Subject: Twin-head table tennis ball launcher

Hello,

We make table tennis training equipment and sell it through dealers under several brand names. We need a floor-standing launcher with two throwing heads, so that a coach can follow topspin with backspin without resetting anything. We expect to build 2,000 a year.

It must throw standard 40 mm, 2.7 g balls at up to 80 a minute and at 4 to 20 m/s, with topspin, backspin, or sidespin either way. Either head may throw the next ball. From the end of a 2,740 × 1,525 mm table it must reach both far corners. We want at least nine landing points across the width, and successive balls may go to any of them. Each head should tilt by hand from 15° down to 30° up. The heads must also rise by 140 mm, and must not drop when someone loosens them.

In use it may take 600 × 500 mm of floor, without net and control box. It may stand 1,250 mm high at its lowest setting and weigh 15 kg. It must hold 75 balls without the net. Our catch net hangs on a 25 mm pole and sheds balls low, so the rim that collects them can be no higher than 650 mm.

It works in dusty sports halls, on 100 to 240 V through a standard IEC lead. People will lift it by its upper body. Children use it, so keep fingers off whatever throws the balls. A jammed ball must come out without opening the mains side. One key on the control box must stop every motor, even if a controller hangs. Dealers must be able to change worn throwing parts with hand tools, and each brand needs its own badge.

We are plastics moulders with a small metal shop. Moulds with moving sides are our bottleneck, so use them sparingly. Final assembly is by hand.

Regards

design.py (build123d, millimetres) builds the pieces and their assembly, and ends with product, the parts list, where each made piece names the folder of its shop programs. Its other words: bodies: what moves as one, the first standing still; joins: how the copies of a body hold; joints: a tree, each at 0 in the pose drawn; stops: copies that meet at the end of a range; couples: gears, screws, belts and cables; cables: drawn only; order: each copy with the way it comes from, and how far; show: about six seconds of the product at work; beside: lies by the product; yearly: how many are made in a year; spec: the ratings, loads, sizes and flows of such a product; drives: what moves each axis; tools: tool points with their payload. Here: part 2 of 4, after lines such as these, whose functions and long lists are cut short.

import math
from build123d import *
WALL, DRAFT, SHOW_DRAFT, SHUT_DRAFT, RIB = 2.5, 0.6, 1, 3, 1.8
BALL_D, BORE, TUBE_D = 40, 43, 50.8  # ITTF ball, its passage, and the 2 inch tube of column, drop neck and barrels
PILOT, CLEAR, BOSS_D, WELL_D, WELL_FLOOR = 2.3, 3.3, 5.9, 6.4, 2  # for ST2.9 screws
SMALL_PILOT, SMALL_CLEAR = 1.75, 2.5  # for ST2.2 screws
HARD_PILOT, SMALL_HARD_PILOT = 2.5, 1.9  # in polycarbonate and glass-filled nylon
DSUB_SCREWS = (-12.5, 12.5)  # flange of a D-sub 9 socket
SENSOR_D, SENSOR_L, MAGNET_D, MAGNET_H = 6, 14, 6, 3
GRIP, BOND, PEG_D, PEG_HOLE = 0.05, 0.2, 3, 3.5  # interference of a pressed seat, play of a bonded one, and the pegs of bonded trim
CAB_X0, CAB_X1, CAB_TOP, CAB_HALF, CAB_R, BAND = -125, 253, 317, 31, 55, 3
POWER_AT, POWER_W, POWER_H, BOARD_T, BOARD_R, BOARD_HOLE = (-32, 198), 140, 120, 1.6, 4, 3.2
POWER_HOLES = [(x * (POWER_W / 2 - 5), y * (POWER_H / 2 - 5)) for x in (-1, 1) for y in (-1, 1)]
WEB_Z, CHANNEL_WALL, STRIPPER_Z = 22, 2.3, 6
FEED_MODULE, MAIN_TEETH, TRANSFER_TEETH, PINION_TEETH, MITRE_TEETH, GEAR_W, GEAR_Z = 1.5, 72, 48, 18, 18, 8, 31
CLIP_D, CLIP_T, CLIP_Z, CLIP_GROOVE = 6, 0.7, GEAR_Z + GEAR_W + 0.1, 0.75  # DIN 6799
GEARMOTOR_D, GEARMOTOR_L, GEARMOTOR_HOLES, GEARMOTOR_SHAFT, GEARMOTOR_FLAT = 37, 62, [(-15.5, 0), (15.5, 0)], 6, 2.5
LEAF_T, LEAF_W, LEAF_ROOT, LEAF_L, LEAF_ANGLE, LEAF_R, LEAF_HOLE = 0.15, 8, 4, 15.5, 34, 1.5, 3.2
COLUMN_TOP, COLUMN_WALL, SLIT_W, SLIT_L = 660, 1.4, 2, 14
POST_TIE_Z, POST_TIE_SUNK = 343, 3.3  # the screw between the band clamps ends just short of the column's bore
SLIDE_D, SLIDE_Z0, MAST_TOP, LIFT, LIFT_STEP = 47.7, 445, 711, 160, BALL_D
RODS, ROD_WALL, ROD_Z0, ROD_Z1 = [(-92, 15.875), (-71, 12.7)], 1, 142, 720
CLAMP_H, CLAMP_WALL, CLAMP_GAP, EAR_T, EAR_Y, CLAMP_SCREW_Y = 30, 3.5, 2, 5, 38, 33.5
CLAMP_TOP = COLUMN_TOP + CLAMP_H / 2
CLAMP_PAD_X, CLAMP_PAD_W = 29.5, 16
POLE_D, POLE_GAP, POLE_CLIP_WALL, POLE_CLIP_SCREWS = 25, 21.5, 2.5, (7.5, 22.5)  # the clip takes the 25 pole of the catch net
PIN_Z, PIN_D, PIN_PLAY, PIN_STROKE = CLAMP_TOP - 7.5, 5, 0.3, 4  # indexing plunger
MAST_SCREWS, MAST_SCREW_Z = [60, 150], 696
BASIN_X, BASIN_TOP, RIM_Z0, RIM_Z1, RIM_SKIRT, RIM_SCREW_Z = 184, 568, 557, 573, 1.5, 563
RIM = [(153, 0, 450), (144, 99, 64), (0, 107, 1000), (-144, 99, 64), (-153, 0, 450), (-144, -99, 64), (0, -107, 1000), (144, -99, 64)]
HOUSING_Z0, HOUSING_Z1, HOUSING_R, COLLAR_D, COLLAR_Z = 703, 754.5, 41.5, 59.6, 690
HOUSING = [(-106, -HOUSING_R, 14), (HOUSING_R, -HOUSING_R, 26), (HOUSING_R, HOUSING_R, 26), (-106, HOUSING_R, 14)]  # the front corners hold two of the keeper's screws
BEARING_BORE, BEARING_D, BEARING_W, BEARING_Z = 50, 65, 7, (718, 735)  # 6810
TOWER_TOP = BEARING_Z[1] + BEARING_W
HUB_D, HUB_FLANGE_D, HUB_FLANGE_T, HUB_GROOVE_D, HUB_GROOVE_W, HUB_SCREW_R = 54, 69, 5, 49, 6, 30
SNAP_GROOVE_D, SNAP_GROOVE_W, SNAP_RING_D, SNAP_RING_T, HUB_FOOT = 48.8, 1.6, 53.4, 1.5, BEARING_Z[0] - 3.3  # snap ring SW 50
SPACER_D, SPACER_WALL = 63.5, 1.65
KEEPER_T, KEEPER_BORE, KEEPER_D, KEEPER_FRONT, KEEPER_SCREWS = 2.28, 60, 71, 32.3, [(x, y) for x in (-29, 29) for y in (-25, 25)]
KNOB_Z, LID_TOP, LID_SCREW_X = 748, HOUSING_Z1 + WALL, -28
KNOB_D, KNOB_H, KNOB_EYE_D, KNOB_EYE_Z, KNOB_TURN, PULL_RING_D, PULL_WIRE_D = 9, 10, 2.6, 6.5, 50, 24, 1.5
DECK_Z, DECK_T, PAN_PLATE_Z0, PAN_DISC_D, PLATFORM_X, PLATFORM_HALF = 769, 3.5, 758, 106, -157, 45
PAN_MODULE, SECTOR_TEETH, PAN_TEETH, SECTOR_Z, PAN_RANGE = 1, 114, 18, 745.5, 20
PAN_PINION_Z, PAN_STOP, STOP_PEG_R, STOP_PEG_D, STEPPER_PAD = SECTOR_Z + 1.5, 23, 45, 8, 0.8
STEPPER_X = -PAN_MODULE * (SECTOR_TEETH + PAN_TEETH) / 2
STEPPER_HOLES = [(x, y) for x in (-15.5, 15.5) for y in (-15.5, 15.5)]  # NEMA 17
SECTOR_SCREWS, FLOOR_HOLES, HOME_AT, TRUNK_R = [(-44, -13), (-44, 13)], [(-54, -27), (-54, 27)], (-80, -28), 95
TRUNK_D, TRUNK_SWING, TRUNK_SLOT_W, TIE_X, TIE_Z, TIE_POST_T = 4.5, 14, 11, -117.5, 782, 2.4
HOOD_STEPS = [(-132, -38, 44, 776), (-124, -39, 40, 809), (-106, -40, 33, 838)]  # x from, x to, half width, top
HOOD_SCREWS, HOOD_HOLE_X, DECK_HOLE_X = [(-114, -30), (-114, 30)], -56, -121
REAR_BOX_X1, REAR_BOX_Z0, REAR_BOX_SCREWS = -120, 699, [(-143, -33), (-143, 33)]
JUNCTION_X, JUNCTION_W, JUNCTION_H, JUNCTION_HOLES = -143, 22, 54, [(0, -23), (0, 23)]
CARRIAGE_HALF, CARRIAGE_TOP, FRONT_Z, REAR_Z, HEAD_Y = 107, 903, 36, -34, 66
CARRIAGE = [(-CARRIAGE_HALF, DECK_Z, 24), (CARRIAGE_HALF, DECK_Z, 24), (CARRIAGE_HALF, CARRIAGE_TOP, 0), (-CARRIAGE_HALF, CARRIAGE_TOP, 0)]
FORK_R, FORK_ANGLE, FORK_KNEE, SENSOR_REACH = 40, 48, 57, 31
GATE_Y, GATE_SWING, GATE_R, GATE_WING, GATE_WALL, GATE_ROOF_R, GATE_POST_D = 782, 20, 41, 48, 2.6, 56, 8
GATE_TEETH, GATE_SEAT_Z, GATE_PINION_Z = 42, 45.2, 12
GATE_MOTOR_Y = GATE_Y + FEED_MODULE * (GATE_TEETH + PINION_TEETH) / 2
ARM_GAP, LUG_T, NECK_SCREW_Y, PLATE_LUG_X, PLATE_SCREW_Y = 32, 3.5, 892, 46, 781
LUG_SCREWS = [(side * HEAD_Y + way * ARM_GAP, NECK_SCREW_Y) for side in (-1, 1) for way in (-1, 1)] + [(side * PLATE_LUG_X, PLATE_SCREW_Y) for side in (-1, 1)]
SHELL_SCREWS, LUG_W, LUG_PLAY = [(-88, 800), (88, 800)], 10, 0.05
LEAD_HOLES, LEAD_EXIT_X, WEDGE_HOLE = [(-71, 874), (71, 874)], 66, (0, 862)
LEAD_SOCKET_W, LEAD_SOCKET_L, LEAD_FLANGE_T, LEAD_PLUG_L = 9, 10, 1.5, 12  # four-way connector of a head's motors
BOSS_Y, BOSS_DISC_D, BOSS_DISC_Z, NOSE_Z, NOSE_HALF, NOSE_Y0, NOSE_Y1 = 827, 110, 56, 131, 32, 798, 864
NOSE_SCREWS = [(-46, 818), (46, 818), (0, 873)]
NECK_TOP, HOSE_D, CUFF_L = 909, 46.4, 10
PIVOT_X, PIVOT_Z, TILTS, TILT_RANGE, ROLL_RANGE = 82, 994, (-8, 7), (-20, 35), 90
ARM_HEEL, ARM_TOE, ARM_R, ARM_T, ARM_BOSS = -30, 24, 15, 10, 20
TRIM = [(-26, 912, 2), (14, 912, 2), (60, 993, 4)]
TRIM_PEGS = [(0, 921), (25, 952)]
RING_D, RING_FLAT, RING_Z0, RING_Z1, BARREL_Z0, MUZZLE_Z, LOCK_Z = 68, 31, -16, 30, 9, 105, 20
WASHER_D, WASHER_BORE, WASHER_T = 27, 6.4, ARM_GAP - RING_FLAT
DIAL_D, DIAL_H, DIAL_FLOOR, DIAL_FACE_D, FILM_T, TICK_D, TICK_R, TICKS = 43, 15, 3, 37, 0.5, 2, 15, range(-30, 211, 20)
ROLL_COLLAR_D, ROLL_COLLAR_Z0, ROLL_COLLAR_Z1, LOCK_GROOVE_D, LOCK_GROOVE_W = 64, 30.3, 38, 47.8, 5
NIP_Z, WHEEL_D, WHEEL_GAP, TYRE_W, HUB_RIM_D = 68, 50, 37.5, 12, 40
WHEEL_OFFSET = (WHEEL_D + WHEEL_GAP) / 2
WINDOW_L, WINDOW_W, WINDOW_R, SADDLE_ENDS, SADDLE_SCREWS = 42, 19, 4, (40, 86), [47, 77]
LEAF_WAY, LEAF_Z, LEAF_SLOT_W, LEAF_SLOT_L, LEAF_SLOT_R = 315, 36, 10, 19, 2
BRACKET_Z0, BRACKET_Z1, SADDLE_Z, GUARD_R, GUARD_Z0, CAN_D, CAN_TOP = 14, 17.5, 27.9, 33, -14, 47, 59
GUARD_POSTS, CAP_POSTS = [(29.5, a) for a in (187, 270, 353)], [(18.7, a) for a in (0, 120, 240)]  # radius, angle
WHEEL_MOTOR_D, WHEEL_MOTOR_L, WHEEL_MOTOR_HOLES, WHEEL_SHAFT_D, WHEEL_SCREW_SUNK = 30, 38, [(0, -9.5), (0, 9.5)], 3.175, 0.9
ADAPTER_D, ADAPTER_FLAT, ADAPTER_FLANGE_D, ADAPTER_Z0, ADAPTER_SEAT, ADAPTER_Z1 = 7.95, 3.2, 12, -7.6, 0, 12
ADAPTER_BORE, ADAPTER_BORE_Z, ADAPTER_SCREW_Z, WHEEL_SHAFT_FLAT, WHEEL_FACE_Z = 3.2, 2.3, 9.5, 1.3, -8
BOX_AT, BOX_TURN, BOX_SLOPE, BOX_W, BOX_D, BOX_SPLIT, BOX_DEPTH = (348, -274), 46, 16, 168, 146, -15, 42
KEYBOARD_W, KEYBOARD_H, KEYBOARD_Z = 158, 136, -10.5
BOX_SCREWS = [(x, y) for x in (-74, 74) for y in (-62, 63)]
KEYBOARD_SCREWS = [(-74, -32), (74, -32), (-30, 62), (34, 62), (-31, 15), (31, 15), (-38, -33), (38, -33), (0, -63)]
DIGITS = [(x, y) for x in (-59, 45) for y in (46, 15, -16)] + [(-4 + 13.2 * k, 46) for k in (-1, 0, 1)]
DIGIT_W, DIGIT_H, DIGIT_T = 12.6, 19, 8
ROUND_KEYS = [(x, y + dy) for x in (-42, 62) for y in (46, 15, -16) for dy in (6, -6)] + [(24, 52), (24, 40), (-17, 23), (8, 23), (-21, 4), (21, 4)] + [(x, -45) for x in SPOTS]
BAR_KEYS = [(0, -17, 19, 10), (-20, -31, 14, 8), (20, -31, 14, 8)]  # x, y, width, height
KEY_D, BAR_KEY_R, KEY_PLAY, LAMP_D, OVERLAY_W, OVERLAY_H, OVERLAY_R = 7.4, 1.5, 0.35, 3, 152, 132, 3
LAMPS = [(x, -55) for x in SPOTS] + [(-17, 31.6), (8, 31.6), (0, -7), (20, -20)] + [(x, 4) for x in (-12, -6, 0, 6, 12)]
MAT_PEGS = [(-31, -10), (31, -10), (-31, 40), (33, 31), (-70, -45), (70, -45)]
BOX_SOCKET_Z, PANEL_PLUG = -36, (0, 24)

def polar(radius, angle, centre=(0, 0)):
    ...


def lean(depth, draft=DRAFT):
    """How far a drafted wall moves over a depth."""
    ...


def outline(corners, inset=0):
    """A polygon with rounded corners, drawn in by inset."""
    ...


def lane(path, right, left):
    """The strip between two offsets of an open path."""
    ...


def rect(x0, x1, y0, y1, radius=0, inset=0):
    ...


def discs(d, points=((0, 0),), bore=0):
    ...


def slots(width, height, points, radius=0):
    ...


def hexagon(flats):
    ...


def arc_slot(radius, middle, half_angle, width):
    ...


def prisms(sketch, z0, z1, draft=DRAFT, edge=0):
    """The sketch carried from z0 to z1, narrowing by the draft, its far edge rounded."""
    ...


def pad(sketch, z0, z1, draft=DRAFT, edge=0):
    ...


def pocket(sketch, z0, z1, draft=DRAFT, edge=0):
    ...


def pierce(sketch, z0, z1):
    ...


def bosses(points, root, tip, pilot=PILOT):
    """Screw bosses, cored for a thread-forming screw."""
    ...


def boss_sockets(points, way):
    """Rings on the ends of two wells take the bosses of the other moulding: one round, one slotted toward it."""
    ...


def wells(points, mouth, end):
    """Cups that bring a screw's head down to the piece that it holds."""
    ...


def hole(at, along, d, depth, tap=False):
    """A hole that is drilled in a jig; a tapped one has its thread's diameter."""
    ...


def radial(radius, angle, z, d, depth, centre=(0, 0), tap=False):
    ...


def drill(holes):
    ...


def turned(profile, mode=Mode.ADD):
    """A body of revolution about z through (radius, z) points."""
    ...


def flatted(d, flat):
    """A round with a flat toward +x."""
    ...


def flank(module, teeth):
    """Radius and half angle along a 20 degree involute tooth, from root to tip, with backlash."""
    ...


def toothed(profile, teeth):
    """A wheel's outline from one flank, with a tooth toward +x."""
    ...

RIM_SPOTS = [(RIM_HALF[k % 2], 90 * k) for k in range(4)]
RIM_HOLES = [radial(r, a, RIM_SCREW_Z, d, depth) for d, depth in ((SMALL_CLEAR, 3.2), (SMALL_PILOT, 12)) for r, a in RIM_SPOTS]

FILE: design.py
def make_basin_rim(holes=RIM_HOLES):
    with BuildPart() as rim:
        pad(outline(RIM), RIM_Z0, RIM_Z1, DRAFT, edge=4)
        pocket(outline(RIM, RIM_SKIRT), RIM_Z0, BASIN_TOP)
        for r, angle in RIM_SPOTS:  # lugs inside the basin's wall take the screws
            pad(lane([(*polar(r - inset, angle), 0) for inset in (5.4, 10.6)], -2.3, 2.3), BASIN_TOP + 0.5, RIM_SCREW_Z - 2.5)
        pocket(outline(RIM, 8), RIM_Z1, RIM_Z1 - 2.5, 20)
        pocket(outline(RIM, 13), RIM_Z1, BASIN_TOP, 5)
        drill(holes)
    return rim.part


# ---- Column
COLUMN_HOLES = [radial(TUBE_D / 2, 180, POST_TIE_Z, 4.3, 3)]


def make_column():
    with BuildPart() as column:
        pad(discs(TUBE_D, bore=TUBE_D - 2 * COLUMN_WALL), CAB_TOP, COLUMN_TOP, 0)
        pierce(slots(SLIT_W, 2 * TUBE_D, [(0, 0)]), COLUMN_TOP - SLIT_L, COLUMN_TOP)  # slits under the clamp
        drill(COLUMN_HOLES)
    return column.part


MAST_HOLES = [radial(TUBE_D / 2, a, MAST_SCREW_Z, 3, 5, tap=True) for a in MAST_SCREWS]
PIN_HOLES = [radial(SLIDE_D / 2, 180, PIN_Z - lift, PIN_D + PIN_PLAY, 4) for lift in range(0, LIFT + 1, LIFT_STEP)]


def make_upper_column():
    with BuildPart() as column:
        turned([(BORE / 2 + 1.5, SLIDE_Z0), (SLIDE_D / 2 - 0.4, SLIDE_Z0), (SLIDE_D / 2, SLIDE_Z0 + 0.4), (SLIDE_D / 2, CLAMP_TOP), (TUBE_D / 2, CLAMP_TOP), (TUBE_D / 2, MAST_TOP - 0.5),
                (TUBE_D / 2 - 0.5, MAST_TOP), (BORE / 2, MAST_TOP), (BORE / 2, SLIDE_Z0 + 2.6)])
        drill(MAST_HOLES + PIN_HOLES)
    return column.part


def rod(d):
    with BuildPart() as tube:
        pad(discs(d, bore=d - 2 * ROD_WALL), ROD_Z0, ROD_Z1, 0)
    return tube.part


def make_guide_rod():
    return rod(RODS[0][1])


def make_cable_rod():
    return rod(RODS[1][1])


def clamp_section(bore):
    with BuildSketch() as section:
        Circle(TUBE_D / 2 + CLAMP_WALL)
        RectangleRounded(CLAMP_GAP + 2 * EAR_T, 2 * EAR_Y, 1.5)
        RectangleRounded(2 * CLAMP_PAD_X, CLAMP_PAD_W, 1)
        Circle(bore / 2, mode=Mode.SUBTRACT)
        split(bisect_by=Plane.YZ.offset(CLAMP_GAP / 2))
    return section.sketch


def clamp_holes(d, tap=False):
    return [hole((CLAMP_GAP / 2 + EAR_T, side * CLAMP_SCREW_Y, CLAMP_H / 2), (-1, 0, 0), d, EAR_T, tap) for side in (-1, 1)]


POLE_CLIP_HOLES = [radial(CLAMP_PAD_X, 0, z, 3, 6, tap=True) for z in POLE_CLIP_SCREWS]
CLAMP_FRONT_HOLES = clamp_holes(4.5) + POLE_CLIP_HOLES
CLAMP_REAR_HOLES = clamp_holes(4, tap=True) + [radial(CLAMP_PAD_X, 0, PIN_Z - CLAMP_TOP + CLAMP_H, 8, 6.5, tap=True)]  # for the plunger


def clamp_half(holes):
    """Its lower half grips the column, its upper half the tube that slides in it. Front and rear are one casting, drilled differently."""
    with BuildPart() as clamp:
        for end, bore in ((0, TUBE_D), (CLAMP_H, SLIDE_D + 0.05)):
            pad(clamp_section(bore), CLAMP_H / 2, end)
        drill(holes)
    return clamp.part


def make_clamp_front(holes=CLAMP_FRONT_HOLES):
    return clamp_half(holes)


def make_clamp_rear(holes=CLAMP_REAR_HOLES):
    return clamp_half(holes)


# ---- Pan
NUT_X = HOUSING_R - WALL - 0.4  # outer face of the thumb screw's nut
HOUSING_HOLES = ([radial(HOUSING_R + 1, 0, KNOB_Z, 5.3, 13)] + [radial(COLLAR_D / 2 + 1, a, MAST_SCREW_Z, CLEAR, 6.5) for a in MAST_SCREWS]
                 + [hole((LID_SCREW_X, side * HOUSING_R, KNOB_Z), (0, -side, 0), SMALL_PILOT, 7) for side in (-1, 1)])


def make_pan_housing(holes=HOUSING_HOLES, bored=True):
    floor, ledge = HOUSING_Z0 + 3, MAST_TOP + 3
    with BuildPart() as housing:
        pad(outline(HOUSING), HOUSING_Z1, HOUSING_Z0, SHOW_DRAFT, edge=3)
        pocket(outline(HOUSING, WALL), HOUSING_Z1, floor, SHOW_DRAFT, edge=1)
        pad(discs(BEARING_D + 6.5), floor - 0.5, TOWER_TOP)  # bearing tower
        pocket(discs(BEARING_D - 0.4), TOWER_TOP, BEARING_Z[0])
        if bored:
            pierce(discs(BEARING_D - GRIP), TOWER_TOP, BEARING_Z[0])
        pocket(discs(BEARING_D - 6), BEARING_Z[0], ledge)
        pocket(discs(BEARING_D + 0.6), HOUSING_Z0, MAST_TOP + 1)
        pad(discs(COLLAR_D + 0.2), MAST_TOP + 1.5, COLLAR_Z)
        pocket(discs(TUBE_D + 0.35 + 2 * lean(MAST_TOP - COLLAR_Z)), COLLAR_Z, MAST_TOP)
        pierce(discs(BORE), MAST_TOP, ledge)
        pad(slots(7, 2.6, [(NUT_X - 2.3, side * 5.1) for side in (-1, 1)]), floor - 0.5, HOUSING_Z1 - 0.5)  # the nut lies between two cheeks, on a pip
        pad(slots(1.8, 4, [(BEARING_D / 2 + 1.6, 0)]), TOWER_TOP - 0.5, KNOB_Z - 4.7)
        pad(slots(3, 9, [(HOUSING[0][0] + 3, 0)]), floor - 0.5, ROD_Z1)
        pad(slots(8, 3.4, [(LID_SCREW_X, side * (HOUSING_R - 3.6)) for side in (-1, 1)]), floor - 0.5, HOUSING_Z1 - 0.5)
        for x, y in SECTOR_SCREWS:  # ribs tie the sector's posts to the tower
            pad(lane([(x, y, 0), (*polar(BEARING_D / 2 + 1.5, math.degrees(math.atan2(y, x))), 0)], -1.1, 1.1), floor - 0.5, TOWER_TOP - 2)
        pad(lane([(*point, 0) for point in SECTOR_SCREWS], -1.1, 1.1), floor - 0.5, TOWER_TOP - 2)
        bosses(SECTOR_SCREWS, floor, SECTOR_Z)
        pocket(discs(3.4, SECTOR_SCREWS), HOUSING_Z0, SECTOR_Z - 23)
        bosses(KEEPER_SCREWS, floor, TOWER_TOP)
        pocket(discs(3.4, KEEPER_SCREWS), HOUSING_Z0, TOWER_TOP - 23)
        for x, d in RODS:
            pad(discs(d + 5, [(x, 0)]), floor - 0.5, ROD_Z1 + 2)
        for x, d in RODS:
            pocket(discs(d + 0.1 + 2 * lean(ROD_Z1 - HOUSING_Z0), [(x, 0)]), HOUSING_Z0, ROD_Z1)
            pierce(discs(d - 2 * ROD_WALL, [(x, 0)]), ROD_Z1, ROD_Z1 + 2)
        pierce(discs(12, FLOOR_HOLES), HOUSING_Z0, floor)
        drill(holes)
    return housing.part


def make_bearing_spacer():
    with BuildPart() as spacer:
        extrude(discs(SPACER_D, bore=SPACER_D - 2 * SPACER_WALL), BEARING_Z[1] - BEARING_Z[0] - BEARING_W)
    return spacer.part


def make_bearing_keeper():  # holds the outer rings down when the robot is lifted by its carriage
    with BuildSketch() as shoe:
        add(discs(KEEPER_D) + discs(8, KEEPER_SCREWS))
        add(discs(KEEPER_BORE) + discs(CLEAR, KEEPER_SCREWS) + rect(KEEPER_FRONT, KEEPER_D, -7.5, 7.5), mode=Mode.SUBTRACT)  # notched for the pan knob's nut
    with BuildPart() as keeper:
        extrude(shoe.sketch, KEEPER_T)
    return keeper.part


LID_HOLES = [hole((LID_SCREW_X, side * (HOUSING_R + 3), KNOB_Z), (0, -side, 0), SMALL_CLEAR, 4) for side in (-1, 1)]


def make_pan_lid(holes=LID_HOLES):
    with BuildPart() as lid:
        pad(outline(HOUSING, -2.2), HOUSING_Z1, LID_TOP, SHOW_DRAFT)
        pad((outline(HOUSING, -2.2) - outline(HOUSING, -0.02)) & rect(-120, LID_SCREW_X + 6, -60, 60), HOUSING_Z1, KNOB_Z - 4)
        pad(discs(MAGNET_D + 4, [HOME_AT]), HOUSING_Z1 + 0.5, LID_TOP - MAGNET_H - 2)
        pierce(discs(MAGNET_D + BOND, [HOME_AT]), LID_TOP - MAGNET_H, LID_TOP)
        for window in (discs(HUB_FLANGE_D + 1.5), arc_slot(-STEPPER_X, 180, PAN_STOP, 22), arc_slot(STOP_PEG_R, 180, PAN_STOP, STOP_PEG_D + 0.8), arc_slot(TRUNK_R, 180, PAN_RANGE + 1.5, TRUNK_SLOT_W + 1)):
            pierce(window, HOUSING_Z1, LID_TOP)
        drill(holes)
    return lid.part


def make_pan_sector():
    span = 10.5 * 360 / SECTOR_TEETH
    fan = outline([(0, 0, 0), (*polar(80, -span), 0), (*polar(80, span), 0)])
    screws = [(-x, y) for x, y in SECTOR_SCREWS]
    with BuildPart() as sector:
        extrude((toothed(flank(PAN_MODULE, SECTOR_TEETH), SECTOR_TEETH) & fan) - discs(BEARING_D + 9), GEAR_W)
        pierce(discs(PAN_MODULE * (SECTOR_TEETH - 8)), WALL, GEAR_W)
        pierce(discs(CLEAR, screws), 0, WALL)
    return sector.part


def make_pan_pinion():
    with BuildPart() as pinion:
        extrude(toothed(flank(PAN_MODULE, PAN_TEETH), PAN_TEETH), GEAR_W)
        pocket(discs(12.6, bore=8.6), 0, GEAR_W - WALL, SHOW_DRAFT)
        pierce(flatted(5 - GRIP, 2), 0, GEAR_W)  # NEMA 17 shaft
    return pinion.part


HUB_TOP = DECK_Z - DECK_T
HUB_SCREWS = [polar(HUB_SCREW_R, a) for a in (45, 135, 225, 315)]
HUB_HOLES = [hole((x, y, HUB_TOP), (0, 0, -1), 3, HUB_FLANGE_T, tap=True) for x, y in HUB_SCREWS]
HUB_SEAT_D = BEARING_BORE + 0.01  # k5


def make_pan_hub():
    seat, under = HUB_SEAT_D / 2, HUB_TOP - HUB_FLANGE_T
    with BuildPart() as hub:
        turned([(BORE / 2, HUB_FOOT), (seat - 0.5, HUB_FOOT), (seat, HUB_FOOT + 0.5), (seat, TOWER_TOP), (HUB_D / 2, TOWER_TOP), (HUB_D / 2, under),
                (HUB_FLANGE_D / 2, under), (HUB_FLANGE_D / 2, HUB_TOP), (BORE / 2, HUB_TOP)])
        pierce(discs(HUB_FLANGE_D, bore=HUB_GROOVE_D), KNOB_Z - HUB_GROOVE_W / 2, KNOB_Z + HUB_GROOVE_W / 2)
        pierce(discs(HUB_FLANGE_D, bore=SNAP_GROOVE_D), BEARING_Z[0] - SNAP_GROOVE_W, BEARING_Z[0])
        drill(HUB_HOLES)
    return hub.part


PAN_PLATE_HOLES = [hole((-2, side * PLATE_LUG_X, PLATE_SCREW_Y), (1, 0, 0), CLEAR, 4) for side in (-1, 1)]
STEPPER_SCREWS = [(STEPPER_X + x, y) for x, y in STEPPER_HOLES]
JUNCTION_SCREWS = [(JUNCTION_X + x, y) for x, y in JUNCTION_HOLES]


def make_pan_plate(holes=PAN_PLATE_HOLES):
    with BuildPart() as plate:
        pad(discs(PAN_DISC_D), PAN_PLATE_Z0, DECK_Z, SHOW_DRAFT)
        pad(rect(PLATFORM_X, 0, -PLATFORM_HALF, PLATFORM_HALF, 4), PAN_PLATE_Z0, DECK_Z, SHOW_DRAFT)
        pocket(discs(PAN_DISC_D - 2 * WALL), PAN_PLATE_Z0, HUB_TOP, SHOW_DRAFT)
        pocket(rect(PLATFORM_X, 0, -PLATFORM_HALF, PLATFORM_HALF, 4, WALL), PAN_PLATE_Z0, HUB_TOP, SHOW_DRAFT)
        pad(discs(HUB_FLANGE_D + 4.5, bore=HUB_FLANGE_D + 0.15), HUB_TOP + 0.5, HUB_TOP - 3)  # pilot of the hub
        pad(discs(STOP_PEG_D + 2 * lean(HUB_TOP - HOUSING_Z1), [(-STOP_PEG_R, 0)]), HUB_TOP + 0.5, HOUSING_Z1 + 0.2)  # stop peg
        pocket(discs(STOP_PEG_D / 2, [(-STOP_PEG_R, 0)]), DECK_Z, LID_TOP)
        pad(discs(7, STEPPER_SCREWS), HUB_TOP + 0.5, HUB_TOP - STEPPER_PAD)
        pad(slots(LUG_T + 2 * lean(PLATE_SCREW_Y - DECK_Z), LUG_W, [(0, side * PLATE_LUG_X) for side in (-1, 1)]), DECK_Z - 0.5, PLATE_SCREW_Y + 5)
        pad(discs(SENSOR_D + 4, [HOME_AT]), HUB_TOP + 0.5, DECK_Z - 7)
        bosses(REAR_BOX_SCREWS + JUNCTION_SCREWS, HUB_TOP, PAN_PLATE_Z0 - 1, HARD_PILOT)
        pierce(discs(SENSOR_D + BOND, [HOME_AT]), DECK_Z - 7, DECK_Z)
        pierce(discs(BORE), HUB_TOP, DECK_Z)
        pierce(discs(22.1, [(STEPPER_X, 0)]), HUB_TOP, DECK_Z)
        pierce(discs(CLEAR, STEPPER_SCREWS + HOOD_SCREWS + HUB_SCREWS), HUB_TOP - STEPPER_PAD, DECK_Z)
        pierce(slots(18, 20, [(DECK_HOLE_X, side * (10 + TIE_POST_T / 2)) for side in (-1, 1)], 4), HUB_TOP, DECK_Z)
        pad(slots(4.5, TIE_POST_T, [(TIE_X, 0)]), DECK_Z, TIE_Z + 4)  # the trunks are tied to this post
        for face in (HUB_TOP, DECK_Z):  # their slot is bell-mouthed both ways
            pocket(arc_slot(TRUNK_R, 180, TRUNK_SWING, TRUNK_SLOT_W + 2 * lean(DECK_T / 2, 25)), face, DECK_Z - DECK_T / 2, 25)
        pocket(discs(6.9, HUB_SCREWS), DECK_Z, DECK_Z - 1.8, 45)
        drill(holes)
    return plate.part


def hood_vents(side):
    x0, _, half, top = HOOD_STEPS[2]
    return [Solid.make_box(2, 4, 16, Plane((x0 + 11 + 5.3 * k, side * (half - 2.5) - 2, top - 23))) for k in range(9)]


def hood_notches():  # it drops over the ball sensors' leads
    return prisms(slots(11, 9, [(HOOD_STEPS[2][1] - 0.5, y) for y, _ in BALL_SENSORS]), DECK_Z, BALL_SENSORS[0][1] + 4, SHUT_DRAFT)


def make_pan_motor_cover():
    with BuildPart() as hood:
        for x0, x1, half, top in HOOD_STEPS:
            pad(rect(x0, x1, -half, half, 6), DECK_Z, top, SHOW_DRAFT, edge=3)
        for x0, x1, half, top in HOOD_STEPS:
            pocket(rect(x0, x1, -half, half, 6, 2), DECK_Z, top - 2, SHOW_DRAFT, edge=1)
        bosses(HOOD_SCREWS, HOOD_STEPS[1][3] - 2, DECK_Z)
        pierce(discs(16, [(HOOD_HOLE_X, 0)]), HOOD_STEPS[2][3] - 2, HOOD_STEPS[2][3])
        add(hood_notches() + hood_vents(-1) + hood_vents(1), mode=Mode.SUBTRACT)
    return hood.part


def make_rear_box():
    with BuildPart() as box:
        pad(rect(PLATFORM_X, REAR_BOX_X1, -PLATFORM_HALF, PLATFORM_HALF, 4), PAN_PLATE_Z0, REAR_BOX_Z0, SHOW_DRAFT, edge=1)
        pocket(rect(PLATFORM_X, REAR_BOX_X1, -PLATFORM_HALF, PLATFORM_HALF, 4, WALL), PAN_PLATE_Z0, REAR_BOX_Z0 + WALL, SHOW_DRAFT)
        wells(REAR_BOX_SCREWS, REAR_BOX_Z0, PAN_PLATE_Z0 - 1)
    return box.part


# ---- Carriage and selector
GATE_AT = (0, GATE_Y)


def branch(side, y1):
    """Centre line of the ball's way from the gate's pivot to one head."""
    x, y = polar(FORK_KNEE, 90 - GATE_SWING, GATE_AT)
    return [(*GATE_AT, 0), (side * x, y, FORK_R), (side * HEAD_Y, y + (HEAD_Y - x) / math.tan(math.radians(FORK_ANGLE)), FORK_R), (side * HEAD_Y, y1, 0)]


def fork(half, y1):
    return lane(branch(-1, y1), -half, half) + lane(branch(1, y1), -half, half)


def fan(radius, half_angle, bore=0):
    """A sector about +y."""
    wedge = outline([(0, 0, 0), *((*polar(2 * radius, 90 + k * half_angle), 0) for k in (-1, 0, 1))])
    return discs(2 * radius, bore=bore) & wedge


def carriage_notches():
    """Openings in the rim of both shells, with their depths: ball ways, lugs and the sockets of the leads."""
    top, bottom = CARRIAGE_TOP - 1.5, DECK_Z + 1.5
    return [(slots(BORE, 6, [(-HEAD_Y, top), (HEAD_Y, top), (0, bottom)]), WEB_Z),
            (slots(LUG_W + 0.8, 5, [(x, top if y > BOSS_Y else bottom) for x, y in LUG_SCREWS]), LUG_T / 2 + 0.4),
            (slots(LEAD_SOCKET_W + 0.7, 5, [(-LEAD_EXIT_X, bottom), (LEAD_EXIT_X, bottom)]), LEAD_SOCKET_W / 2 + 0.1)]


def carriage_shell(face):
    """The tray with half of the fork's walls and a rail along each way."""
    way = math.copysign(1, face)
    for inset, mode in ((0, Mode.ADD), (WALL, Mode.SUBTRACT)):
        tray = prisms(outline(CARRIAGE, inset), 0, face - way * inset)[0]
        rim = tray.faces().sort_by(Axis.Z)[-1 if way > 0 else 0].edges().sort_by(Axis.Y)[:-1]
        add(tray.fillet(9 - inset, rim), mode=mode)
    root = face - way * (WALL - 0.5)
    walls = fork(BORE / 2 + CHANNEL_WALL, CARRIAGE_TOP - 1.5) - fork(BORE / 2, CARRIAGE_TOP) - discs(2 * GATE_R + 3, [GATE_AT]) - discs(FEED_MODULE * (PINION_TEETH + 3.6), [(0, GATE_MOTOR_Y)])
    rails = fork(RIB / 2, CARRIAGE_TOP - 1.5)
    if way > 0:
        rails -= discs(2 * GATE_ROOF_R + 3, [GATE_AT])
        walls -= slots(14, 7, [(math.copysign(85, x), y) for x, y in LEAD_HOLES])  # way for the wheel motors' leads
    pad(walls, root, 0)
    pad(rails, root, way * WEB_Z)
    for x, y in LUG_SCREWS:  # ribs tie the screws' posts to the rim
        pad(rect(x - 1.1, x + 1.1, *((y, CARRIAGE_TOP - 1.5) if y > BOSS_Y else (DECK_Z + 1.5, y))), face - way * (WALL - 1), way * (LUG_T / 2 + 1))
    for notch, depth in carriage_notches():
        pocket(notch, 0, way * depth, SHUT_DRAFT)
    pierce(slots(15, 7, [WEDGE_HOLE], 3), face - way * WALL, face)


GATE_Z, GATE_HUB_Z, GATE_MOTOR_AT = WEB_Z + 0.3, FRONT_Z - WALL - 1.1, (0, GATE_MOTOR_Y)
GATE_SCREWS = [(x, GATE_MOTOR_Y + y) for x, y in GEARMOTOR_HOLES]
BALL_SENSORS = [polar(SENSOR_REACH, 90 - side * GATE_SWING, GATE_AT) for side in (-1, 1)]
GATE_STOPS = [polar(GATE_R - GATE_WALL / 2, 90 + side * (GATE_WING + GATE_SWING + 5), GATE_AT) for side in (-1, 1)]


def make_carriage_front():
    inner = FRONT_Z - WALL
    with BuildPart() as shell:
        carriage_shell(FRONT_Z)
        bosses(LUG_SCREWS, inner - 1.5, LUG_T / 2 + LUG_PLAY)
        pad(discs(BOSS_D + 2 * lean(inner), LUG_SCREWS), inner + 0.5, inner - 1.2, 0)
        bosses(SHELL_SCREWS, inner, 0)
        pad(discs(GATE_POST_D, [GATE_AT]), inner + 0.5, GATE_Z)  # pivot and stops of the gate
        pad(discs(GATE_POST_D + 3, [GATE_AT]), inner + 0.5, GATE_HUB_Z + 0.3, 0)
        pocket(discs(GATE_POST_D - 2 * RIB, [GATE_AT]), GATE_Z, inner)
        pad(discs(4, GATE_STOPS), inner + 0.5, GATE_Z - 2)
        pad(slots(44, 29, [GATE_MOTOR_AT], 14), FRONT_Z - 0.5, GATE_SEAT_Z, SHOW_DRAFT)  # seat of the selector motor
        pocket(slots(39, 24, [GATE_MOTOR_AT], 11.5), inner, GATE_SEAT_Z - WALL, SHOW_DRAFT)
        for opening in (discs(12.1, [GATE_MOTOR_AT]), discs(CLEAR, GATE_SCREWS)):
            pierce(opening, GATE_SEAT_Z - WALL, GATE_SEAT_Z)
        for opening in (discs(CLEAR, NOSE_SCREWS), slots(LEAD_SOCKET_W + 0.2, LEAD_SOCKET_W + 0.2, LEAD_HOLES, 0.5)):
            pierce(opening, inner, FRONT_Z)
        pocket(rect(-87, 87, 781, 895, 14) - rect(-87, 87, 781, 895, 14, 1.2), FRONT_Z, FRONT_Z - 0.5, 10)
    return shell.part


def make_carriage_rear():
    inner = REAR_Z + WALL
    with BuildSketch() as grid:  # carries ball and gate as they swing
        add(rect(-RIB / 2, RIB / 2, DECK_Z + 1.5 - GATE_Y, GATE_ROOF_R))
        for radius, half_angle in ((12, 90), (BORE / 2 + 1.5, 105), (GATE_R - GATE_WALL / 2, GATE_WING + GATE_SWING)):
            add(arc_slot(radius, 90, half_angle, RIB))
        add(discs(5.5))
    with BuildPart() as shell:
        carriage_shell(REAR_Z)
        wells(LUG_SCREWS, REAR_Z, -LUG_T / 2 - LUG_PLAY)
        wells(SHELL_SCREWS, REAR_Z, 0)
        boss_sockets(SHELL_SCREWS, 1)
        pad(Pos(*GATE_AT) * grid.sketch, inner - 0.5, -WEB_Z)
        pad(discs(SENSOR_D + 4, BALL_SENSORS), inner - 0.5, -WEB_Z)
        pocket(discs(SENSOR_D + BOND + 0.2, BALL_SENSORS), REAR_Z, -WEB_Z)
    return shell.part


def make_selector_gate():
    """A spout that swings from one branch to the other with a ball inside it, so it never crosses the queue. The feed halts with that ball 31 from the pivot, on a ball
    sensor; anywhere from 21 to 40 is clear. A wing on each cheek carries the balls of the branch that waits."""
    throat = BORE / 2 - 0.3
    spout = rect(-throat - GATE_WALL, throat + GATE_WALL, 0, GATE_R) & discs(2 * GATE_R)
    with BuildSketch() as cheeks:
        add(spout + fan(GATE_R, GATE_WING, 2 * (GATE_R - GATE_WALL)) - rect(-throat, throat, -1, GATE_R + 1))
        fillet(cheeks.vertices().filter_by(lambda v: v.Y > 1), 1)
    teeth = Rot(0, 0, 90) * toothed(flank(FEED_MODULE, GATE_TEETH), GATE_TEETH) & fan(GATE_R, 4.5 * 360 / GATE_TEETH, FEED_MODULE * (GATE_TEETH - 6))
    with BuildPart() as gate:
        pad(spout + fan(GATE_R, GATE_WING) + fan(GATE_ROOF_R, 18) + discs(GATE_POST_D + 4.5), GATE_Z, GATE_Z + WALL)  # its tip keeps the pinion on the motor's shaft
        pad(cheeks.sketch, GATE_Z, 0.4 - WEB_Z)
        pad(teeth, GATE_Z + WALL, GATE_Z + WALL + GEAR_W, 0)
        pad(discs(GATE_POST_D + 4.4), GATE_Z + WALL, GATE_HUB_Z)
        pocket(discs(GATE_POST_D + 0.25), GATE_HUB_Z, GATE_Z)
    return gate.part


def nose_vents(side):
    return [Solid.make_box(4, 2, 26, Plane((side * (NOSE_HALF - 2) - 2, 815 + 4.8 * k, 72))) for k in range(7)]


def make_selector_cover():
    steps = [(lambda inset: discs(BOSS_DISC_D - 2 * inset, [(0, BOSS_Y)]), BOSS_DISC_Z, 7), (lambda inset: rect(-NOSE_HALF, NOSE_HALF, NOSE_Y0, NOSE_Y1, 7, inset), NOSE_Z, 4),
             (lambda inset: rect(-17, 17, 783, 810, 5, inset), NOSE_Z - 6, 3)]
    with BuildPart() as cover:
        for sketch, top, edge in steps:
            pad(sketch(0), FRONT_Z, top, SHOW_DRAFT, edge)
        for sketch, top, edge in steps:
            pocket(sketch(2), FRONT_Z, top - 2, SHOW_DRAFT, edge - 2)
        bosses(NOSE_SCREWS, BOSS_DISC_Z - 2, FRONT_Z)
        pocket(rect(-NOSE_HALF, NOSE_HALF, NOSE_Y0, NOSE_Y1, 12, 8), NOSE_Z, NOSE_Z - 0.5, 10)
        add(nose_vents(-1) + nose_vents(1), mode=Mode.SUBTRACT)
    return cover.part


# ---- Necks
def make_neck_base():
    with BuildPart() as base:
        pad(rect(REAR_Z - 2, FRONT_Z + 3, -44.5, 44.5, 11), CARRIAGE_TOP, NECK_TOP, SHOW_DRAFT, edge=1)
        pocket(rect(REAR_Z - 2, FRONT_Z + 3, -44.5, 44.5, 11, 4), CARRIAGE_TOP, NECK_TOP - 3, SHOW_DRAFT)
        pad(discs(BORE + 6), NECK_TOP - 2.5, CARRIAGE_TOP)
        pad(slots(68, 2.4, [(1.5, side * (ARM_GAP + 8 - 0.5)) for side in (-1, 1)]), NECK_TOP - 2.5, CARRIAGE_TOP)  # under the arms' feet
        pad(discs(HOSE_D + 7.5), NECK_TOP - 0.5, NECK_TOP + CUFF_L, SHOW_DRAFT)
        pocket(discs(HOSE_D + 0.3), NECK_TOP + CUFF_L, NECK_TOP)
        pocket(discs(BORE + 0.2), CARRIAGE_TOP, NECK_TOP)
        pocket(slots(LUG_T + 0.6, LUG_W + 0.6, [(0, side * ARM_GAP) for side in (-1, 1)]), NECK_TOP, CARRIAGE_TOP)
    return base.part


STOP_APEX = polar(-RING_Z0 / math.cos(math.radians((TILT_RANGE[1] - TILT_RANGE[0]) / 2)), 180 + sum(TILT_RANGE) / 2, (PIVOT_X, PIVOT_Z))
TILT_STOP = [(*point, 0) for point in (STOP_APEX, polar(13, 90 + TILT_RANGE[1], STOP_APEX), polar(13, 270 + TILT_RANGE[0], STOP_APEX))]  # the tilt ring's back lies on one face or the other


def arm_outline(inset=0):
    """Foot, and two edges that run up to the pivot's round."""
    ends = []
    for x, way in ((ARM_TOE, -1), (ARM_HEEL, 1)):
        angle = math.degrees(math.atan2(PIVOT_Z - NECK_TOP, PIVOT_X - x) + way * math.asin(ARM_R / math.hypot(PIVOT_X - x, PIVOT_Z - NECK_TOP)))
        ends.append(polar(ARM_R, angle + way * 90, (PIVOT_X, PIVOT_Z)))
    with BuildSketch() as sketch:
        with BuildLine():
            edges = Polyline(ends[1], (ARM_HEEL, NECK_TOP), (ARM_TOE, NECK_TOP), ends[0])
            TangentArc(ends[0], ends[1], tangent=edges % 1)
        make_face()
        if inset:
            offset(amount=-inset, kind=Kind.INTERSECTION)
    return sketch.sketch


def arm(side, holes):
    pivot, lug = [(PIVOT_X, PIVOT_Z)], rect(-LUG_T / 2, LUG_T / 2, NECK_SCREW_Y - 5, NECK_TOP + 2)
    with BuildPart() as part:
        pad(arm_outline(), 0, side * ARM_T, SHOW_DRAFT, edge=1.5)
        pocket(arm_outline(3), 0, side * (ARM_T - 3), SHOW_DRAFT)
        pad(discs(2 * ARM_R - 1, pivot), 0, side * ARM_BOSS, SHOW_DRAFT)
        pocket(discs(2 * ARM_R - 7, pivot, bore=11), 0, side * (ARM_BOSS - 3), SHOW_DRAFT)
        pocket(discs(6.45, pivot), 0, side * ARM_BOSS)
        pad(lug, 0, side * LUG_W / 2)
        pad(lug & rect(-5, 5, 0, NECK_TOP), 0, -side * LUG_W / 2)
        pad(outline(TILT_STOP) & arm_outline(0.6), side * (ARM_T - 2), -side * 3.5)  # ends the tilt both ways
        pierce(discs(PEG_HOLE, TRIM_PEGS), side * (ARM_T - 3), side * ARM_T)
        drill(holes)
    return part.part


ARM_HOLES = [hole((-2, NECK_SCREW_Y, 0), (1, 0, 0), CLEAR, 4)]

def make_right_arm(holes=ARM_HOLES):
    return arm(1, holes)


def make_left_arm(holes=ARM_HOLES):
    return arm(-1, holes)


def trim(side):
    with BuildPart() as part:
        pad(outline(TRIM), side * ARM_T, side * (ARM_T + 2.5), 2, edge=1.5)
        pad(discs(PEG_D, TRIM_PEGS), side * ARM_T, side * (ARM_T - 3), 0)
    return part.part


def make_right_trim():
    return trim(1)


def make_left_trim():
    return trim(-1)


def make_dial():
    with BuildPart() as dial:
        pad(discs(DIAL_D), 0, DIAL_H, SHOW_DRAFT, edge=1)
        pocket(discs(DIAL_D - 2 * WALL, bore=15), 0, DIAL_H - 3, SHOW_DRAFT)
        pocket(hexagon(10.15 + 2 * lean(DIAL_H - DIAL_FLOOR)), DIAL_H, DIAL_FLOOR)  # trap of an M6 nut
        pierce(discs(6.5), 0, DIAL_FLOOR)
        pierce(discs(DIAL_FACE_D + 0.4), DIAL_H - FILM_T, DIAL_H)
    return dial.part


DIAL_TICKS = [polar(TICK_R, a) for a in TICKS]


def make_dial_face():
    with BuildPart() as face:
        extrude(discs(DIAL_FACE_D), FILM_T)
        pierce(discs(TICK_D, DIAL_TICKS), 0, FILM_T)
    return face.part


def make_friction_washer():
    with BuildPart() as washer:
        extrude(discs(WASHER_D, bore=WASHER_BORE), WASHER_T)
    return washer.part


# ---- Heads; tilt ring, roll collar and barrel are drawn along z
BOLT_SEAT, LOCK_NUT_Y = RING_FLAT - WALL, 31.2
ROLL_LUG_R, ROLL_LUG_T, ROLL_LUG_HALF = 28.7, 2.2, 12
RING_HOLES = [radial(RING_FLAT + 1, a, 0, 6.1, 5) for a in (0, 180)] + [radial(RING_D / 2 + 1, 270, LOCK_Z, 4.3, 11)]


def make_tilt_ring(holes=RING_HOLES):
    flat, front = RING_FLAT + lean(RING_Z0), RING_Z1 - WALL
    body = lambda inset: discs(RING_D + 0.6 - 2 * inset) & rect(inset - flat, flat - inset, -RING_D, RING_D)
    with BuildPart() as ring:
        pad(body(0), RING_Z0, RING_Z1, edge=1.5)
        pocket(body(WALL), RING_Z0, front)
        pad(discs(TUBE_D + 4.6), front + 0.5, BARREL_Z0 - 2.5)
        pad(discs(HOSE_D + 5), BARREL_Z0, RING_Z0)
        pad(slots(7, 14.6, [(side * (BOLT_SEAT - 2.5), 0) for side in (-1, 1)]), front + 0.5, RING_Z0 + 1)  # traps of the bolts' heads
        pad(slots(11.6, 8, [(0, -28.6)]), front + 0.5, BARREL_Z0)  # trap of the lock nut
        pocket(slots(7.5, 3.7, [(0, 1.65 - LOCK_NUT_Y)]), BARREL_Z0 - 2.5, LOCK_Z + 4.2)
        pocket(rect(-BOLT_SEAT - lean(RING_Z0), BOLT_SEAT + lean(RING_Z0), -5.25, 5.25), RING_Z0, 6.2)
        pocket(discs(HOSE_D + 0.3), RING_Z0, RING_Z0 + CUFF_L)
        pocket(discs(BORE + 0.4), RING_Z0 + CUFF_L, BARREL_Z0)
        pocket(discs(TUBE_D + 0.35 + 2 * lean(RING_Z1 - BARREL_Z0)), RING_Z1, BARREL_Z0)
        pad(arc_slot(ROLL_LUG_R, 270, ROLL_LUG_HALF, ROLL_LUG_T), RING_Z1 - 0.5, RING_Z1 + 2.9)  # ends the roll
        drill(holes)
    return ring.part


def make_roll_collar():
    stop = ROLL_RANGE + ROLL_LUG_HALF + math.degrees(math.asin((ROLL_LUG_T + RIB) / 2 / ROLL_LUG_R))
    with BuildPart() as collar:
        pad(discs(ROLL_COLLAR_D), ROLL_COLLAR_Z0, ROLL_COLLAR_Z1, SHOW_DRAFT, edge=1)
        pocket(discs(ROLL_COLLAR_D - 3.6, bore=TUBE_D + 3.6), ROLL_COLLAR_Z0, ROLL_COLLAR_Z1 - 2.5, SHOW_DRAFT)
        for way in (-1, 1):
            pad(lane([(*polar(r, 270 + way * stop), 0) for r in (26.5, 31)], -RIB / 2, RIB / 2), ROLL_COLLAR_Z1 - 2, ROLL_COLLAR_Z0)
        pocket(discs(TUBE_D + BOND + 0.1), ROLL_COLLAR_Z1 - 1, ROLL_COLLAR_Z0)
        pocket(discs(TUBE_D + 1.2), ROLL_COLLAR_Z1, ROLL_COLLAR_Z1 - 1, 30)
        pocket(lane([(*polar(r, LEAF_WAY), 0) for r in (20, TUBE_D / 2 + 3)], -LEAF_W / 2 - 0.7, LEAF_W / 2 + 0.7), ROLL_COLLAR_Z1, ROLL_COLLAR_Z0)  # keyway over the ball spring's foot
        for angle in range(0, 360, 15):  # ticks of the roll scale
            pocket(lane([(*polar(r, angle), 0) for r in (ROLL_COLLAR_D / 2 - 0.6, ROLL_COLLAR_D / 2 + 1)], -0.55, 0.55), ROLL_COLLAR_Z1, ROLL_COLLAR_Z1 - (5 if angle % 45 == 0 else 3))
    return collar.part


BARREL_HOLES = [radial(TUBE_D / 2, a, z, 3, 5, tap=True) for a in (0, 180) for z in SADDLE_SCREWS] + [radial(TUBE_D / 2, LEAF_WAY, LEAF_Z, 3, 5, tap=True)]
LEAF_SLOT_Z = LEAF_Z + LEAF_ROOT - 0.5 + LEAF_SLOT_L / 2


def make_barrel():
    r = TUBE_D / 2
    with BuildPart() as barrel:
        turned([(BORE / 2, BARREL_Z0), (r - 0.5, BARREL_Z0), (r, BARREL_Z0 + 0.5), (r, MUZZLE_Z - 0.5), (r - 0.5, MUZZLE_Z), (BORE / 2, MUZZLE_Z)])
        pierce(discs(TUBE_D + 1, bore=LOCK_GROOVE_D), LOCK_Z - LOCK_GROOVE_W / 2, LOCK_Z + LOCK_GROOVE_W / 2)
        extrude(Plane.XZ * slots(WINDOW_W, WINDOW_L, [(0, NIP_Z)], WINDOW_R), TUBE_D, both=True, mode=Mode.SUBTRACT)
        extrude(Plane.XZ.rotated((0, 0, LEAF_WAY - 270)) * slots(LEAF_SLOT_W, LEAF_SLOT_L, [(0, LEAF_SLOT_Z)], LEAF_SLOT_R), TUBE_D, mode=Mode.SUBTRACT)
        drill(BARREL_HOLES)
    return barrel.part


# A wheel unit is drawn along its motor's axis: the wheel lies at z = 0 and the barrel toward +y.
GUARD_SCREWS, CAP_SCREWS = [polar(*p) for p in GUARD_POSTS], [polar(*p) for p in CAP_POSTS]
BRACKET_HOLES = [radial(CAN_D / 2 + 1, a, CAN_TOP - 3.5, 3.6, 5) for a in (90, 270)]


def make_motor_bracket(holes=BRACKET_HOLES):
    x0, x1 = (z - NIP_Z for z in SADDLE_ENDS)
    tube = lambda d, a, b: Solid.make_cylinder(d / 2, b - a, Plane((a, WHEEL_OFFSET, 0), z_dir=(1, 0, 0)))
    with BuildPart() as bracket:
        pad(rect(x0, x1, WHEEL_OFFSET - 9, WHEEL_OFFSET + 9, 2), BRACKET_Z0, SADDLE_Z, SHOW_DRAFT)
        add(tube(TUBE_D + 4.4, x0 + 1, x1 - 1) & Solid.make_box(80, WHEEL_OFFSET - 8, 20, Plane((-40, 0, BRACKET_Z0))))
        pad(discs(2 * GUARD_R) & rect(-40, 40, -40, 0), BRACKET_Z0, BRACKET_Z1, 0)
        pad(outline([(-GUARD_R, 0, 0), (GUARD_R, 0, 0), (x1, 26, 0), (x0, 26, 0)]), BRACKET_Z0, BRACKET_Z1, 0)
        for x in (x0 + 2.5, x1 - 2.5):
            pad(slots(WALL, 22, [(x, WHEEL_OFFSET - 18)]), BRACKET_Z0 + 1, SADDLE_Z - 0.5, SHOW_DRAFT)
        pad(discs(CAN_D), BRACKET_Z1 - 0.5, CAN_TOP)
        add(tube(TUBE_D, -NIP_Z, NIP_Z), mode=Mode.SUBTRACT)
        pocket(discs(CAN_D - 5.4), CAN_TOP, BRACKET_Z1)
        pad(discs(6, CAP_SCREWS), BRACKET_Z1 - 0.5, CAN_TOP)
        pocket(discs(SMALL_HARD_PILOT, CAP_SCREWS), CAN_TOP, CAN_TOP - 10)
        pocket(discs(3.4, CAP_SCREWS), BRACKET_Z0, CAN_TOP - 16)
        for opening in (discs(10.1), discs(CLEAR, WHEEL_MOTOR_HOLES), discs(SMALL_CLEAR, GUARD_SCREWS)):
            pierce(opening, BRACKET_Z0, BRACKET_Z1)
        pocket(discs(6.4, WHEEL_MOTOR_HOLES), BRACKET_Z0, BRACKET_Z0 + WHEEL_SCREW_SUNK, 10)
        pierce(discs(CLEAR, [(z - NIP_Z, WHEEL_OFFSET) for z in SADDLE_SCREWS]), TUBE_D / 2 - 1, SADDLE_Z)
        drill(holes)
    return bracket.part


def make_motor_cap():
    with BuildPart() as cap:
        pad(discs(CAN_D - 2 * lean(CAN_TOP - BRACKET_Z1)), 0, 3.5, SHOW_DRAFT, edge=0.8)
        pocket(discs(WHEEL_MOTOR_D), 0, 1.2, 10)
        pierce(discs(SMALL_CLEAR, CAP_SCREWS), 0, 3.5)
        pierce(discs(4.6, CAP_SCREWS), 1.7, 3.5)
        pierce(discs(3, [polar(7.5, a) for a in (15, 105, 195, 285)]), 0, 3.5)
    return cap.part


def make_wheel_guard():
    with BuildPart() as guard:
        pad(discs(2 * GUARD_R), BRACKET_Z0, GUARD_Z0, SHOW_DRAFT, edge=1.5)
        pocket(discs(2 * GUARD_R - 4), BRACKET_Z0, GUARD_Z0 + 2, SHOW_DRAFT)
        flat = ROLL_COLLAR_Z1 - NIP_Z + 0.5  # wall beside the roll collar
        pad(rect(flat - 1.5, flat + 2.2, 5, 15), BRACKET_Z0, GUARD_Z0 + 1)
        pierce(rect(-40, flat, 7, 40), GUARD_Z0, BRACKET_Z0)
        pocket(rect(-40, 40, 17.2, 40), GUARD_Z0, BRACKET_Z0)  # it ends just short of the barrel
        pad(discs(14), GUARD_Z0 + 0.5, GUARD_Z0 - 1.5)  # dome over the wheel's screw
        pocket(discs(10), GUARD_Z0 + 2, GUARD_Z0 + 0.5)
        pad(discs(5.6, GUARD_SCREWS), GUARD_Z0 + 1.6, BRACKET_Z0)
        pocket(discs(SMALL_HARD_PILOT, GUARD_SCREWS), BRACKET_Z0, BRACKET_Z0 - 9)
        pocket(discs(2.8, GUARD_SCREWS), GUARD_Z0, BRACKET_Z0 - 12)
    return guard.part


def make_wheel_hub():
    taper = lean(WHEEL_FACE_Z - ADAPTER_SEAT)
    with BuildPart() as hub:
        pad(discs(WHEEL_D - 4), -TYRE_W / 2, WHEEL_FACE_Z, SHOW_DRAFT)
        pad(discs(HUB_RIM_D), -TYRE_W / 2, TYRE_W / 2 + 1)
        pocket(discs(HUB_RIM_D - 4.5, bore=13), TYRE_W / 2 + 1, WHEEL_FACE_Z + 3.5)
        pocket(discs(16), TYRE_W / 2 + 1, ADAPTER_SEAT)
        pocket(discs(HUB_RIM_D - 4, bore=15), WHEEL_FACE_Z, WHEEL_FACE_Z + 1.3, 20)
        pocket(Rot(0, 0, 180) * flatted(ADAPTER_D + 0.03 + 2 * taper, ADAPTER_FLAT + 0.03 + taper), WHEEL_FACE_Z, ADAPTER_SEAT)  # narrowest in the tyre's middle plane
    return hub.part


def make_tyre():
    inner = HUB_RIM_D / 2
    with BuildPart() as tyre:
        turned([(inner, -TYRE_W / 2), (WHEEL_D / 2, -TYRE_W / 2), (WHEEL_D / 2, TYRE_W / 2), (inner - lean(TYRE_W), TYRE_W / 2)])
    return tyre.part


ADAPTER_HOLES = [radial(ADAPTER_FLANGE_D / 2, 0, ADAPTER_SCREW_Z, 3, ADAPTER_FLANGE_D / 2, tap=True)]


def make_wheel_adapter():
    """It slides onto the motor's shaft, and a set screw bears on the shaft's flat. The hub sits on a flatted spigot, 0.4 shorter than its bore, so that the washer clamps it."""
    r = ADAPTER_D / 2
    with BuildPart() as adapter:
        turned([(1.5, ADAPTER_Z0), (r - 0.4, ADAPTER_Z0), (r, ADAPTER_Z0 + 0.4), (r, ADAPTER_SEAT), (ADAPTER_FLANGE_D / 2, ADAPTER_SEAT), (ADAPTER_FLANGE_D / 2, ADAPTER_Z1),
                (ADAPTER_BORE / 2 + 0.3, ADAPTER_Z1), (ADAPTER_BORE / 2, ADAPTER_Z1 - 0.3), (ADAPTER_BORE / 2, ADAPTER_BORE_Z), (1.5, ADAPTER_BORE_Z)])
        pierce(rect(-ADAPTER_D, -ADAPTER_FLAT, -r, r), ADAPTER_Z0, ADAPTER_SEAT)  # opposite the set screw, for balance
        drill(ADAPTER_HOLES)
    return adapter.part


# ---- Control box
def key_shapes(grow):
    with BuildSketch() as sketch:
        add(discs(KEY_D + 2 * grow, ROUND_KEYS))
        for x, y, width, height in BAR_KEYS:
            add(slots(width + 2 * grow, height + 2 * grow, [(x, y)], BAR_KEY_R + grow))
    return sketch.sketch


def digit_windows(grow):
    with BuildSketch() as sketch:
        add(slots(DIGIT_W + 2 * grow, DIGIT_H + 2 * grow, DIGITS))
    return sketch.sketch


def box_outline(inset=0):
    return rect(-BOX_W / 2, BOX_W / 2, -BOX_D / 2, BOX_D / 2, 7, inset)


def overlay_outline(inset=0):
    return slots(OVERLAY_W - 2 * inset, OVERLAY_H - 2 * inset, [(0, 0)], OVERLAY_R - inset)


def make_control_top():
    board = KEYBOARD_Z + BOARD_T
    with BuildPart() as top:
        pad(box_outline(), BOX_SPLIT, 0, SHOW_DRAFT, edge=4)
        pocket(box_outline(WALL), BOX_SPLIT, -WALL, SHOW_DRAFT, edge=1.5)
        pocket(overlay_outline(-0.3), 0, -FILM_T, 5)
        bosses(KEYBOARD_SCREWS, -WALL, board, SMALL_PILOT)
        bosses(BOX_SCREWS, -WALL, board)
        pad(discs(PEG_D, MAT_PEGS), 0.5 - WALL, -WALL - 2.5, 0)
        for windows in (key_shapes(KEY_PLAY), digit_windows(KEY_PLAY), discs(LAMP_D, LAMPS)):
            pierce(windows, -WALL, 0)
    return top.part


def box_floor(lift=0):
    """The plane that the control box stands on."""
    return Plane((0, 0, -BOX_DEPTH), z_dir=(0, math.sin(math.radians(BOX_SLOPE)), math.cos(math.radians(BOX_SLOPE)))).offset(lift)


def box_socket_window():
    return [Plane.XZ.offset(-BOX_D / 2 - 1) * Solid.extrude(slots(20, 11.5, [(0, BOX_SOCKET_Z)], 2).face(), (0, 0, 4.5))]  # D-sub 9


BOX_HOLES = [hole((x, BOX_D / 2 + 1, BOX_SOCKET_Z), (0, -1, 0), SMALL_PILOT, 11) for x in DSUB_SCREWS]


def make_control_bottom(holes=BOX_HOLES):
    deep = -2 * BOX_DEPTH
    with BuildPart() as bottom:
        pad(box_outline(), BOX_SPLIT, deep, SHOW_DRAFT)
        add(prisms(box_outline(WALL), BOX_SPLIT, deep, SHOW_DRAFT)[0].split(box_floor(WALL)), mode=Mode.SUBTRACT)
        for x, y in BOX_SCREWS:
            wells([(x, y)], -BOX_DEPTH - y * math.tan(math.radians(BOX_SLOPE)) - 4, KEYBOARD_Z)
        pad(slots(5.4, 7, [(x, BOX_D / 2 - 5.4) for x in DSUB_SCREWS]), BOX_SOCKET_Z - 30, BOX_SOCKET_Z + 4)  # take the socket's screws
        split(bisect_by=box_floor())
        add(box_socket_window(), mode=Mode.SUBTRACT)
        drill(holes)
    return bottom.part


def make_overlay():
    with BuildPart() as overlay:
        extrude(overlay_outline(), FILM_T)
        for windows in (key_shapes(KEY_PLAY), digit_windows(KEY_PLAY), discs(LAMP_D, LAMPS)):
            pierce(windows, 0, FILM_T)
    return overlay.part


def make_keymat():
    under = -WALL - 1
    with BuildPart() as mat:
        pad(rect(-75, 75, -51, 58, 3), -WALL, under, 0)
        pad(key_shapes(0), -WALL, 1.5, 3, edge=0.8)
        pad(discs(7, MAT_PEGS), under, KEYBOARD_Z + BOARD_T, 3)  # feet on the board
        for windows in (digit_windows(0.8), discs(3.6, [p for p in LAMPS if p[1] > -50]), discs(8, KEYBOARD_SCREWS), discs(PEG_D - GRIP, MAT_PEGS)):
            pierce(windows, under - 2, -WALL)
    return mat.part


PANEL_HOLES = {SMALL_CLEAR: KEYBOARD_SCREWS, BOARD_HOLE: BOX_SCREWS}


def board(width, height, holes):
    with BuildPart() as blank:
        extrude(slots(width, height, [(0, 0)], BOARD_R), BOARD_T)
        for d, points in holes.items():
            pierce(discs(d, points), 0, BOARD_T)
    return blank.part


def make_power_board():
    return board(POWER_W, POWER_H, {BOARD_HOLE: POWER_HOLES})


def make_panel_board():
    return board(KEYBOARD_W, KEYBOARD_H, PANEL_HOLES)


def make_junction_board():
    return board(JUNCTION_W, JUNCTION_H, {BOARD_HOLE: JUNCTION_HOLES})


# ---- Bought parts, simply drawn
def revolved(profile):
    with BuildPart() as part:
        turned(profile)
    return part.part


def ring(outside, bore, z0, z1):
    return revolved([(bore / 2, z0), (outside / 2, z0), (outside / 2, z1), (bore / 2, z1)])


def flanged_bush(bore, outside, length, flange_d, flange_t):
    return revolved([(bore / 2, -flange_t), (flange_d / 2, -flange_t), (flange_d / 2, 0), (outside / 2, 0), (outside / 2, length), (bore / 2, length)])


def pan_head(d, head, height, shank):
    with BuildPart() as screw:
        turned(shank + [(d / 2, 0), (head / 2, 0), (head / 2, 0.5 * height), (0.32 * head, height), (0, height)])
        for across in ((0.5 * head, 0.2 * d), (0.2 * d, 0.5 * head)):
            pierce(slots(*across, [(0, 0)]), 0.5 * height, height)
    return screw.part


def shank(d, length):
    return [(0, -length), (0.38 * d, -length), (d / 2, 0.12 * d - length)]


def tapping_screw(d, length):
    return pan_head(d, 1.9 * d, 0.83 * d, [(0, -length), (0.1 * d, -length), (d / 2, 0.8 * d - length)])


def m3_screw(length):  # ISO 7045
    return pan_head(3, 5.6, 2.4, shank(3, length))


def socket_screw(profile, key, top, depth):
    with BuildPart() as screw:
        turned(profile)
        pierce(hexagon(key), top - depth, top)
    return screw.part


def hex_bolt(d, length, flats, height):  # ISO 4017
    with BuildPart() as bolt:
        turned(shank(d, length) + [(d / 2, 0), (0, 0)])
        pad(hexagon(flats), 0, height, 0)
    return bolt.part


def hex_nut(d, flats, height, crown=0):  # ISO 4032, and ISO 7040 with its crown
    with BuildPart() as nut:
        pad(hexagon(flats), 0, height, 0)
        if crown:
            pad(discs(flats - 0.6), height, height + crown, 20)
        pierce(discs(d), 0, height + crown)
    return nut.part


def thumb_screw(d, length, head, height):
    with BuildPart() as screw:
        turned(shank(d, length) + [(d / 2, 0), (d, 0), (d, 3), (head / 2, 3), (head / 2, height - 1.5), (head / 2 - 1.5, height), (0, height)])
    return screw.part


def ring_screw(d, length):
    with BuildPart() as screw:
        turned(shank(d, length) + [(d / 2, 0), (KNOB_D / 2, 0), (KNOB_D / 2, KNOB_H - 1), (KNOB_D / 2 - 1, KNOB_H), (0, KNOB_H)])
        drill([radial(KNOB_D / 2, 90, KNOB_EYE_Z, KNOB_EYE_D, KNOB_D)])
    return screw.part


def pull_ring():  # its two turns are drawn as one
    with BuildPart() as split_ring:
        Torus((PULL_RING_D - PULL_WIRE_D) / 2, PULL_WIRE_D / 2)
    return split_ring.part


def shaft_collar(outside, bore, height, screw):
    with BuildPart() as collar:
        pad(discs(outside, bore=bore), 0, height, 0)
        drill([radial(outside / 2, 270, height / 2, screw, outside / 2)])
    return collar.part


def set_screw(d, length):  # ISO 4026
    return socket_screw(shank(d, length) + [(d / 2, 0), (0, 0)], d / 2, 0, 0.4 * length)


def e_clip(groove, outside):  # DIN 6799
    with BuildPart() as clip:
        pad(discs(outside, bore=groove) - rect(0, outside, -0.43 * groove, 0.43 * groove) - rect(0.45 * outside, outside, -outside, outside), 0, CLIP_T, 0)
    return clip.part


def snap_ring():  # SW 50
    with BuildPart() as clip:
        pad(discs(SNAP_RING_D, bore=SNAP_GROOVE_D) - rect(0, SNAP_RING_D, -2, 2), 0, SNAP_RING_T, 0)
    return clip.part
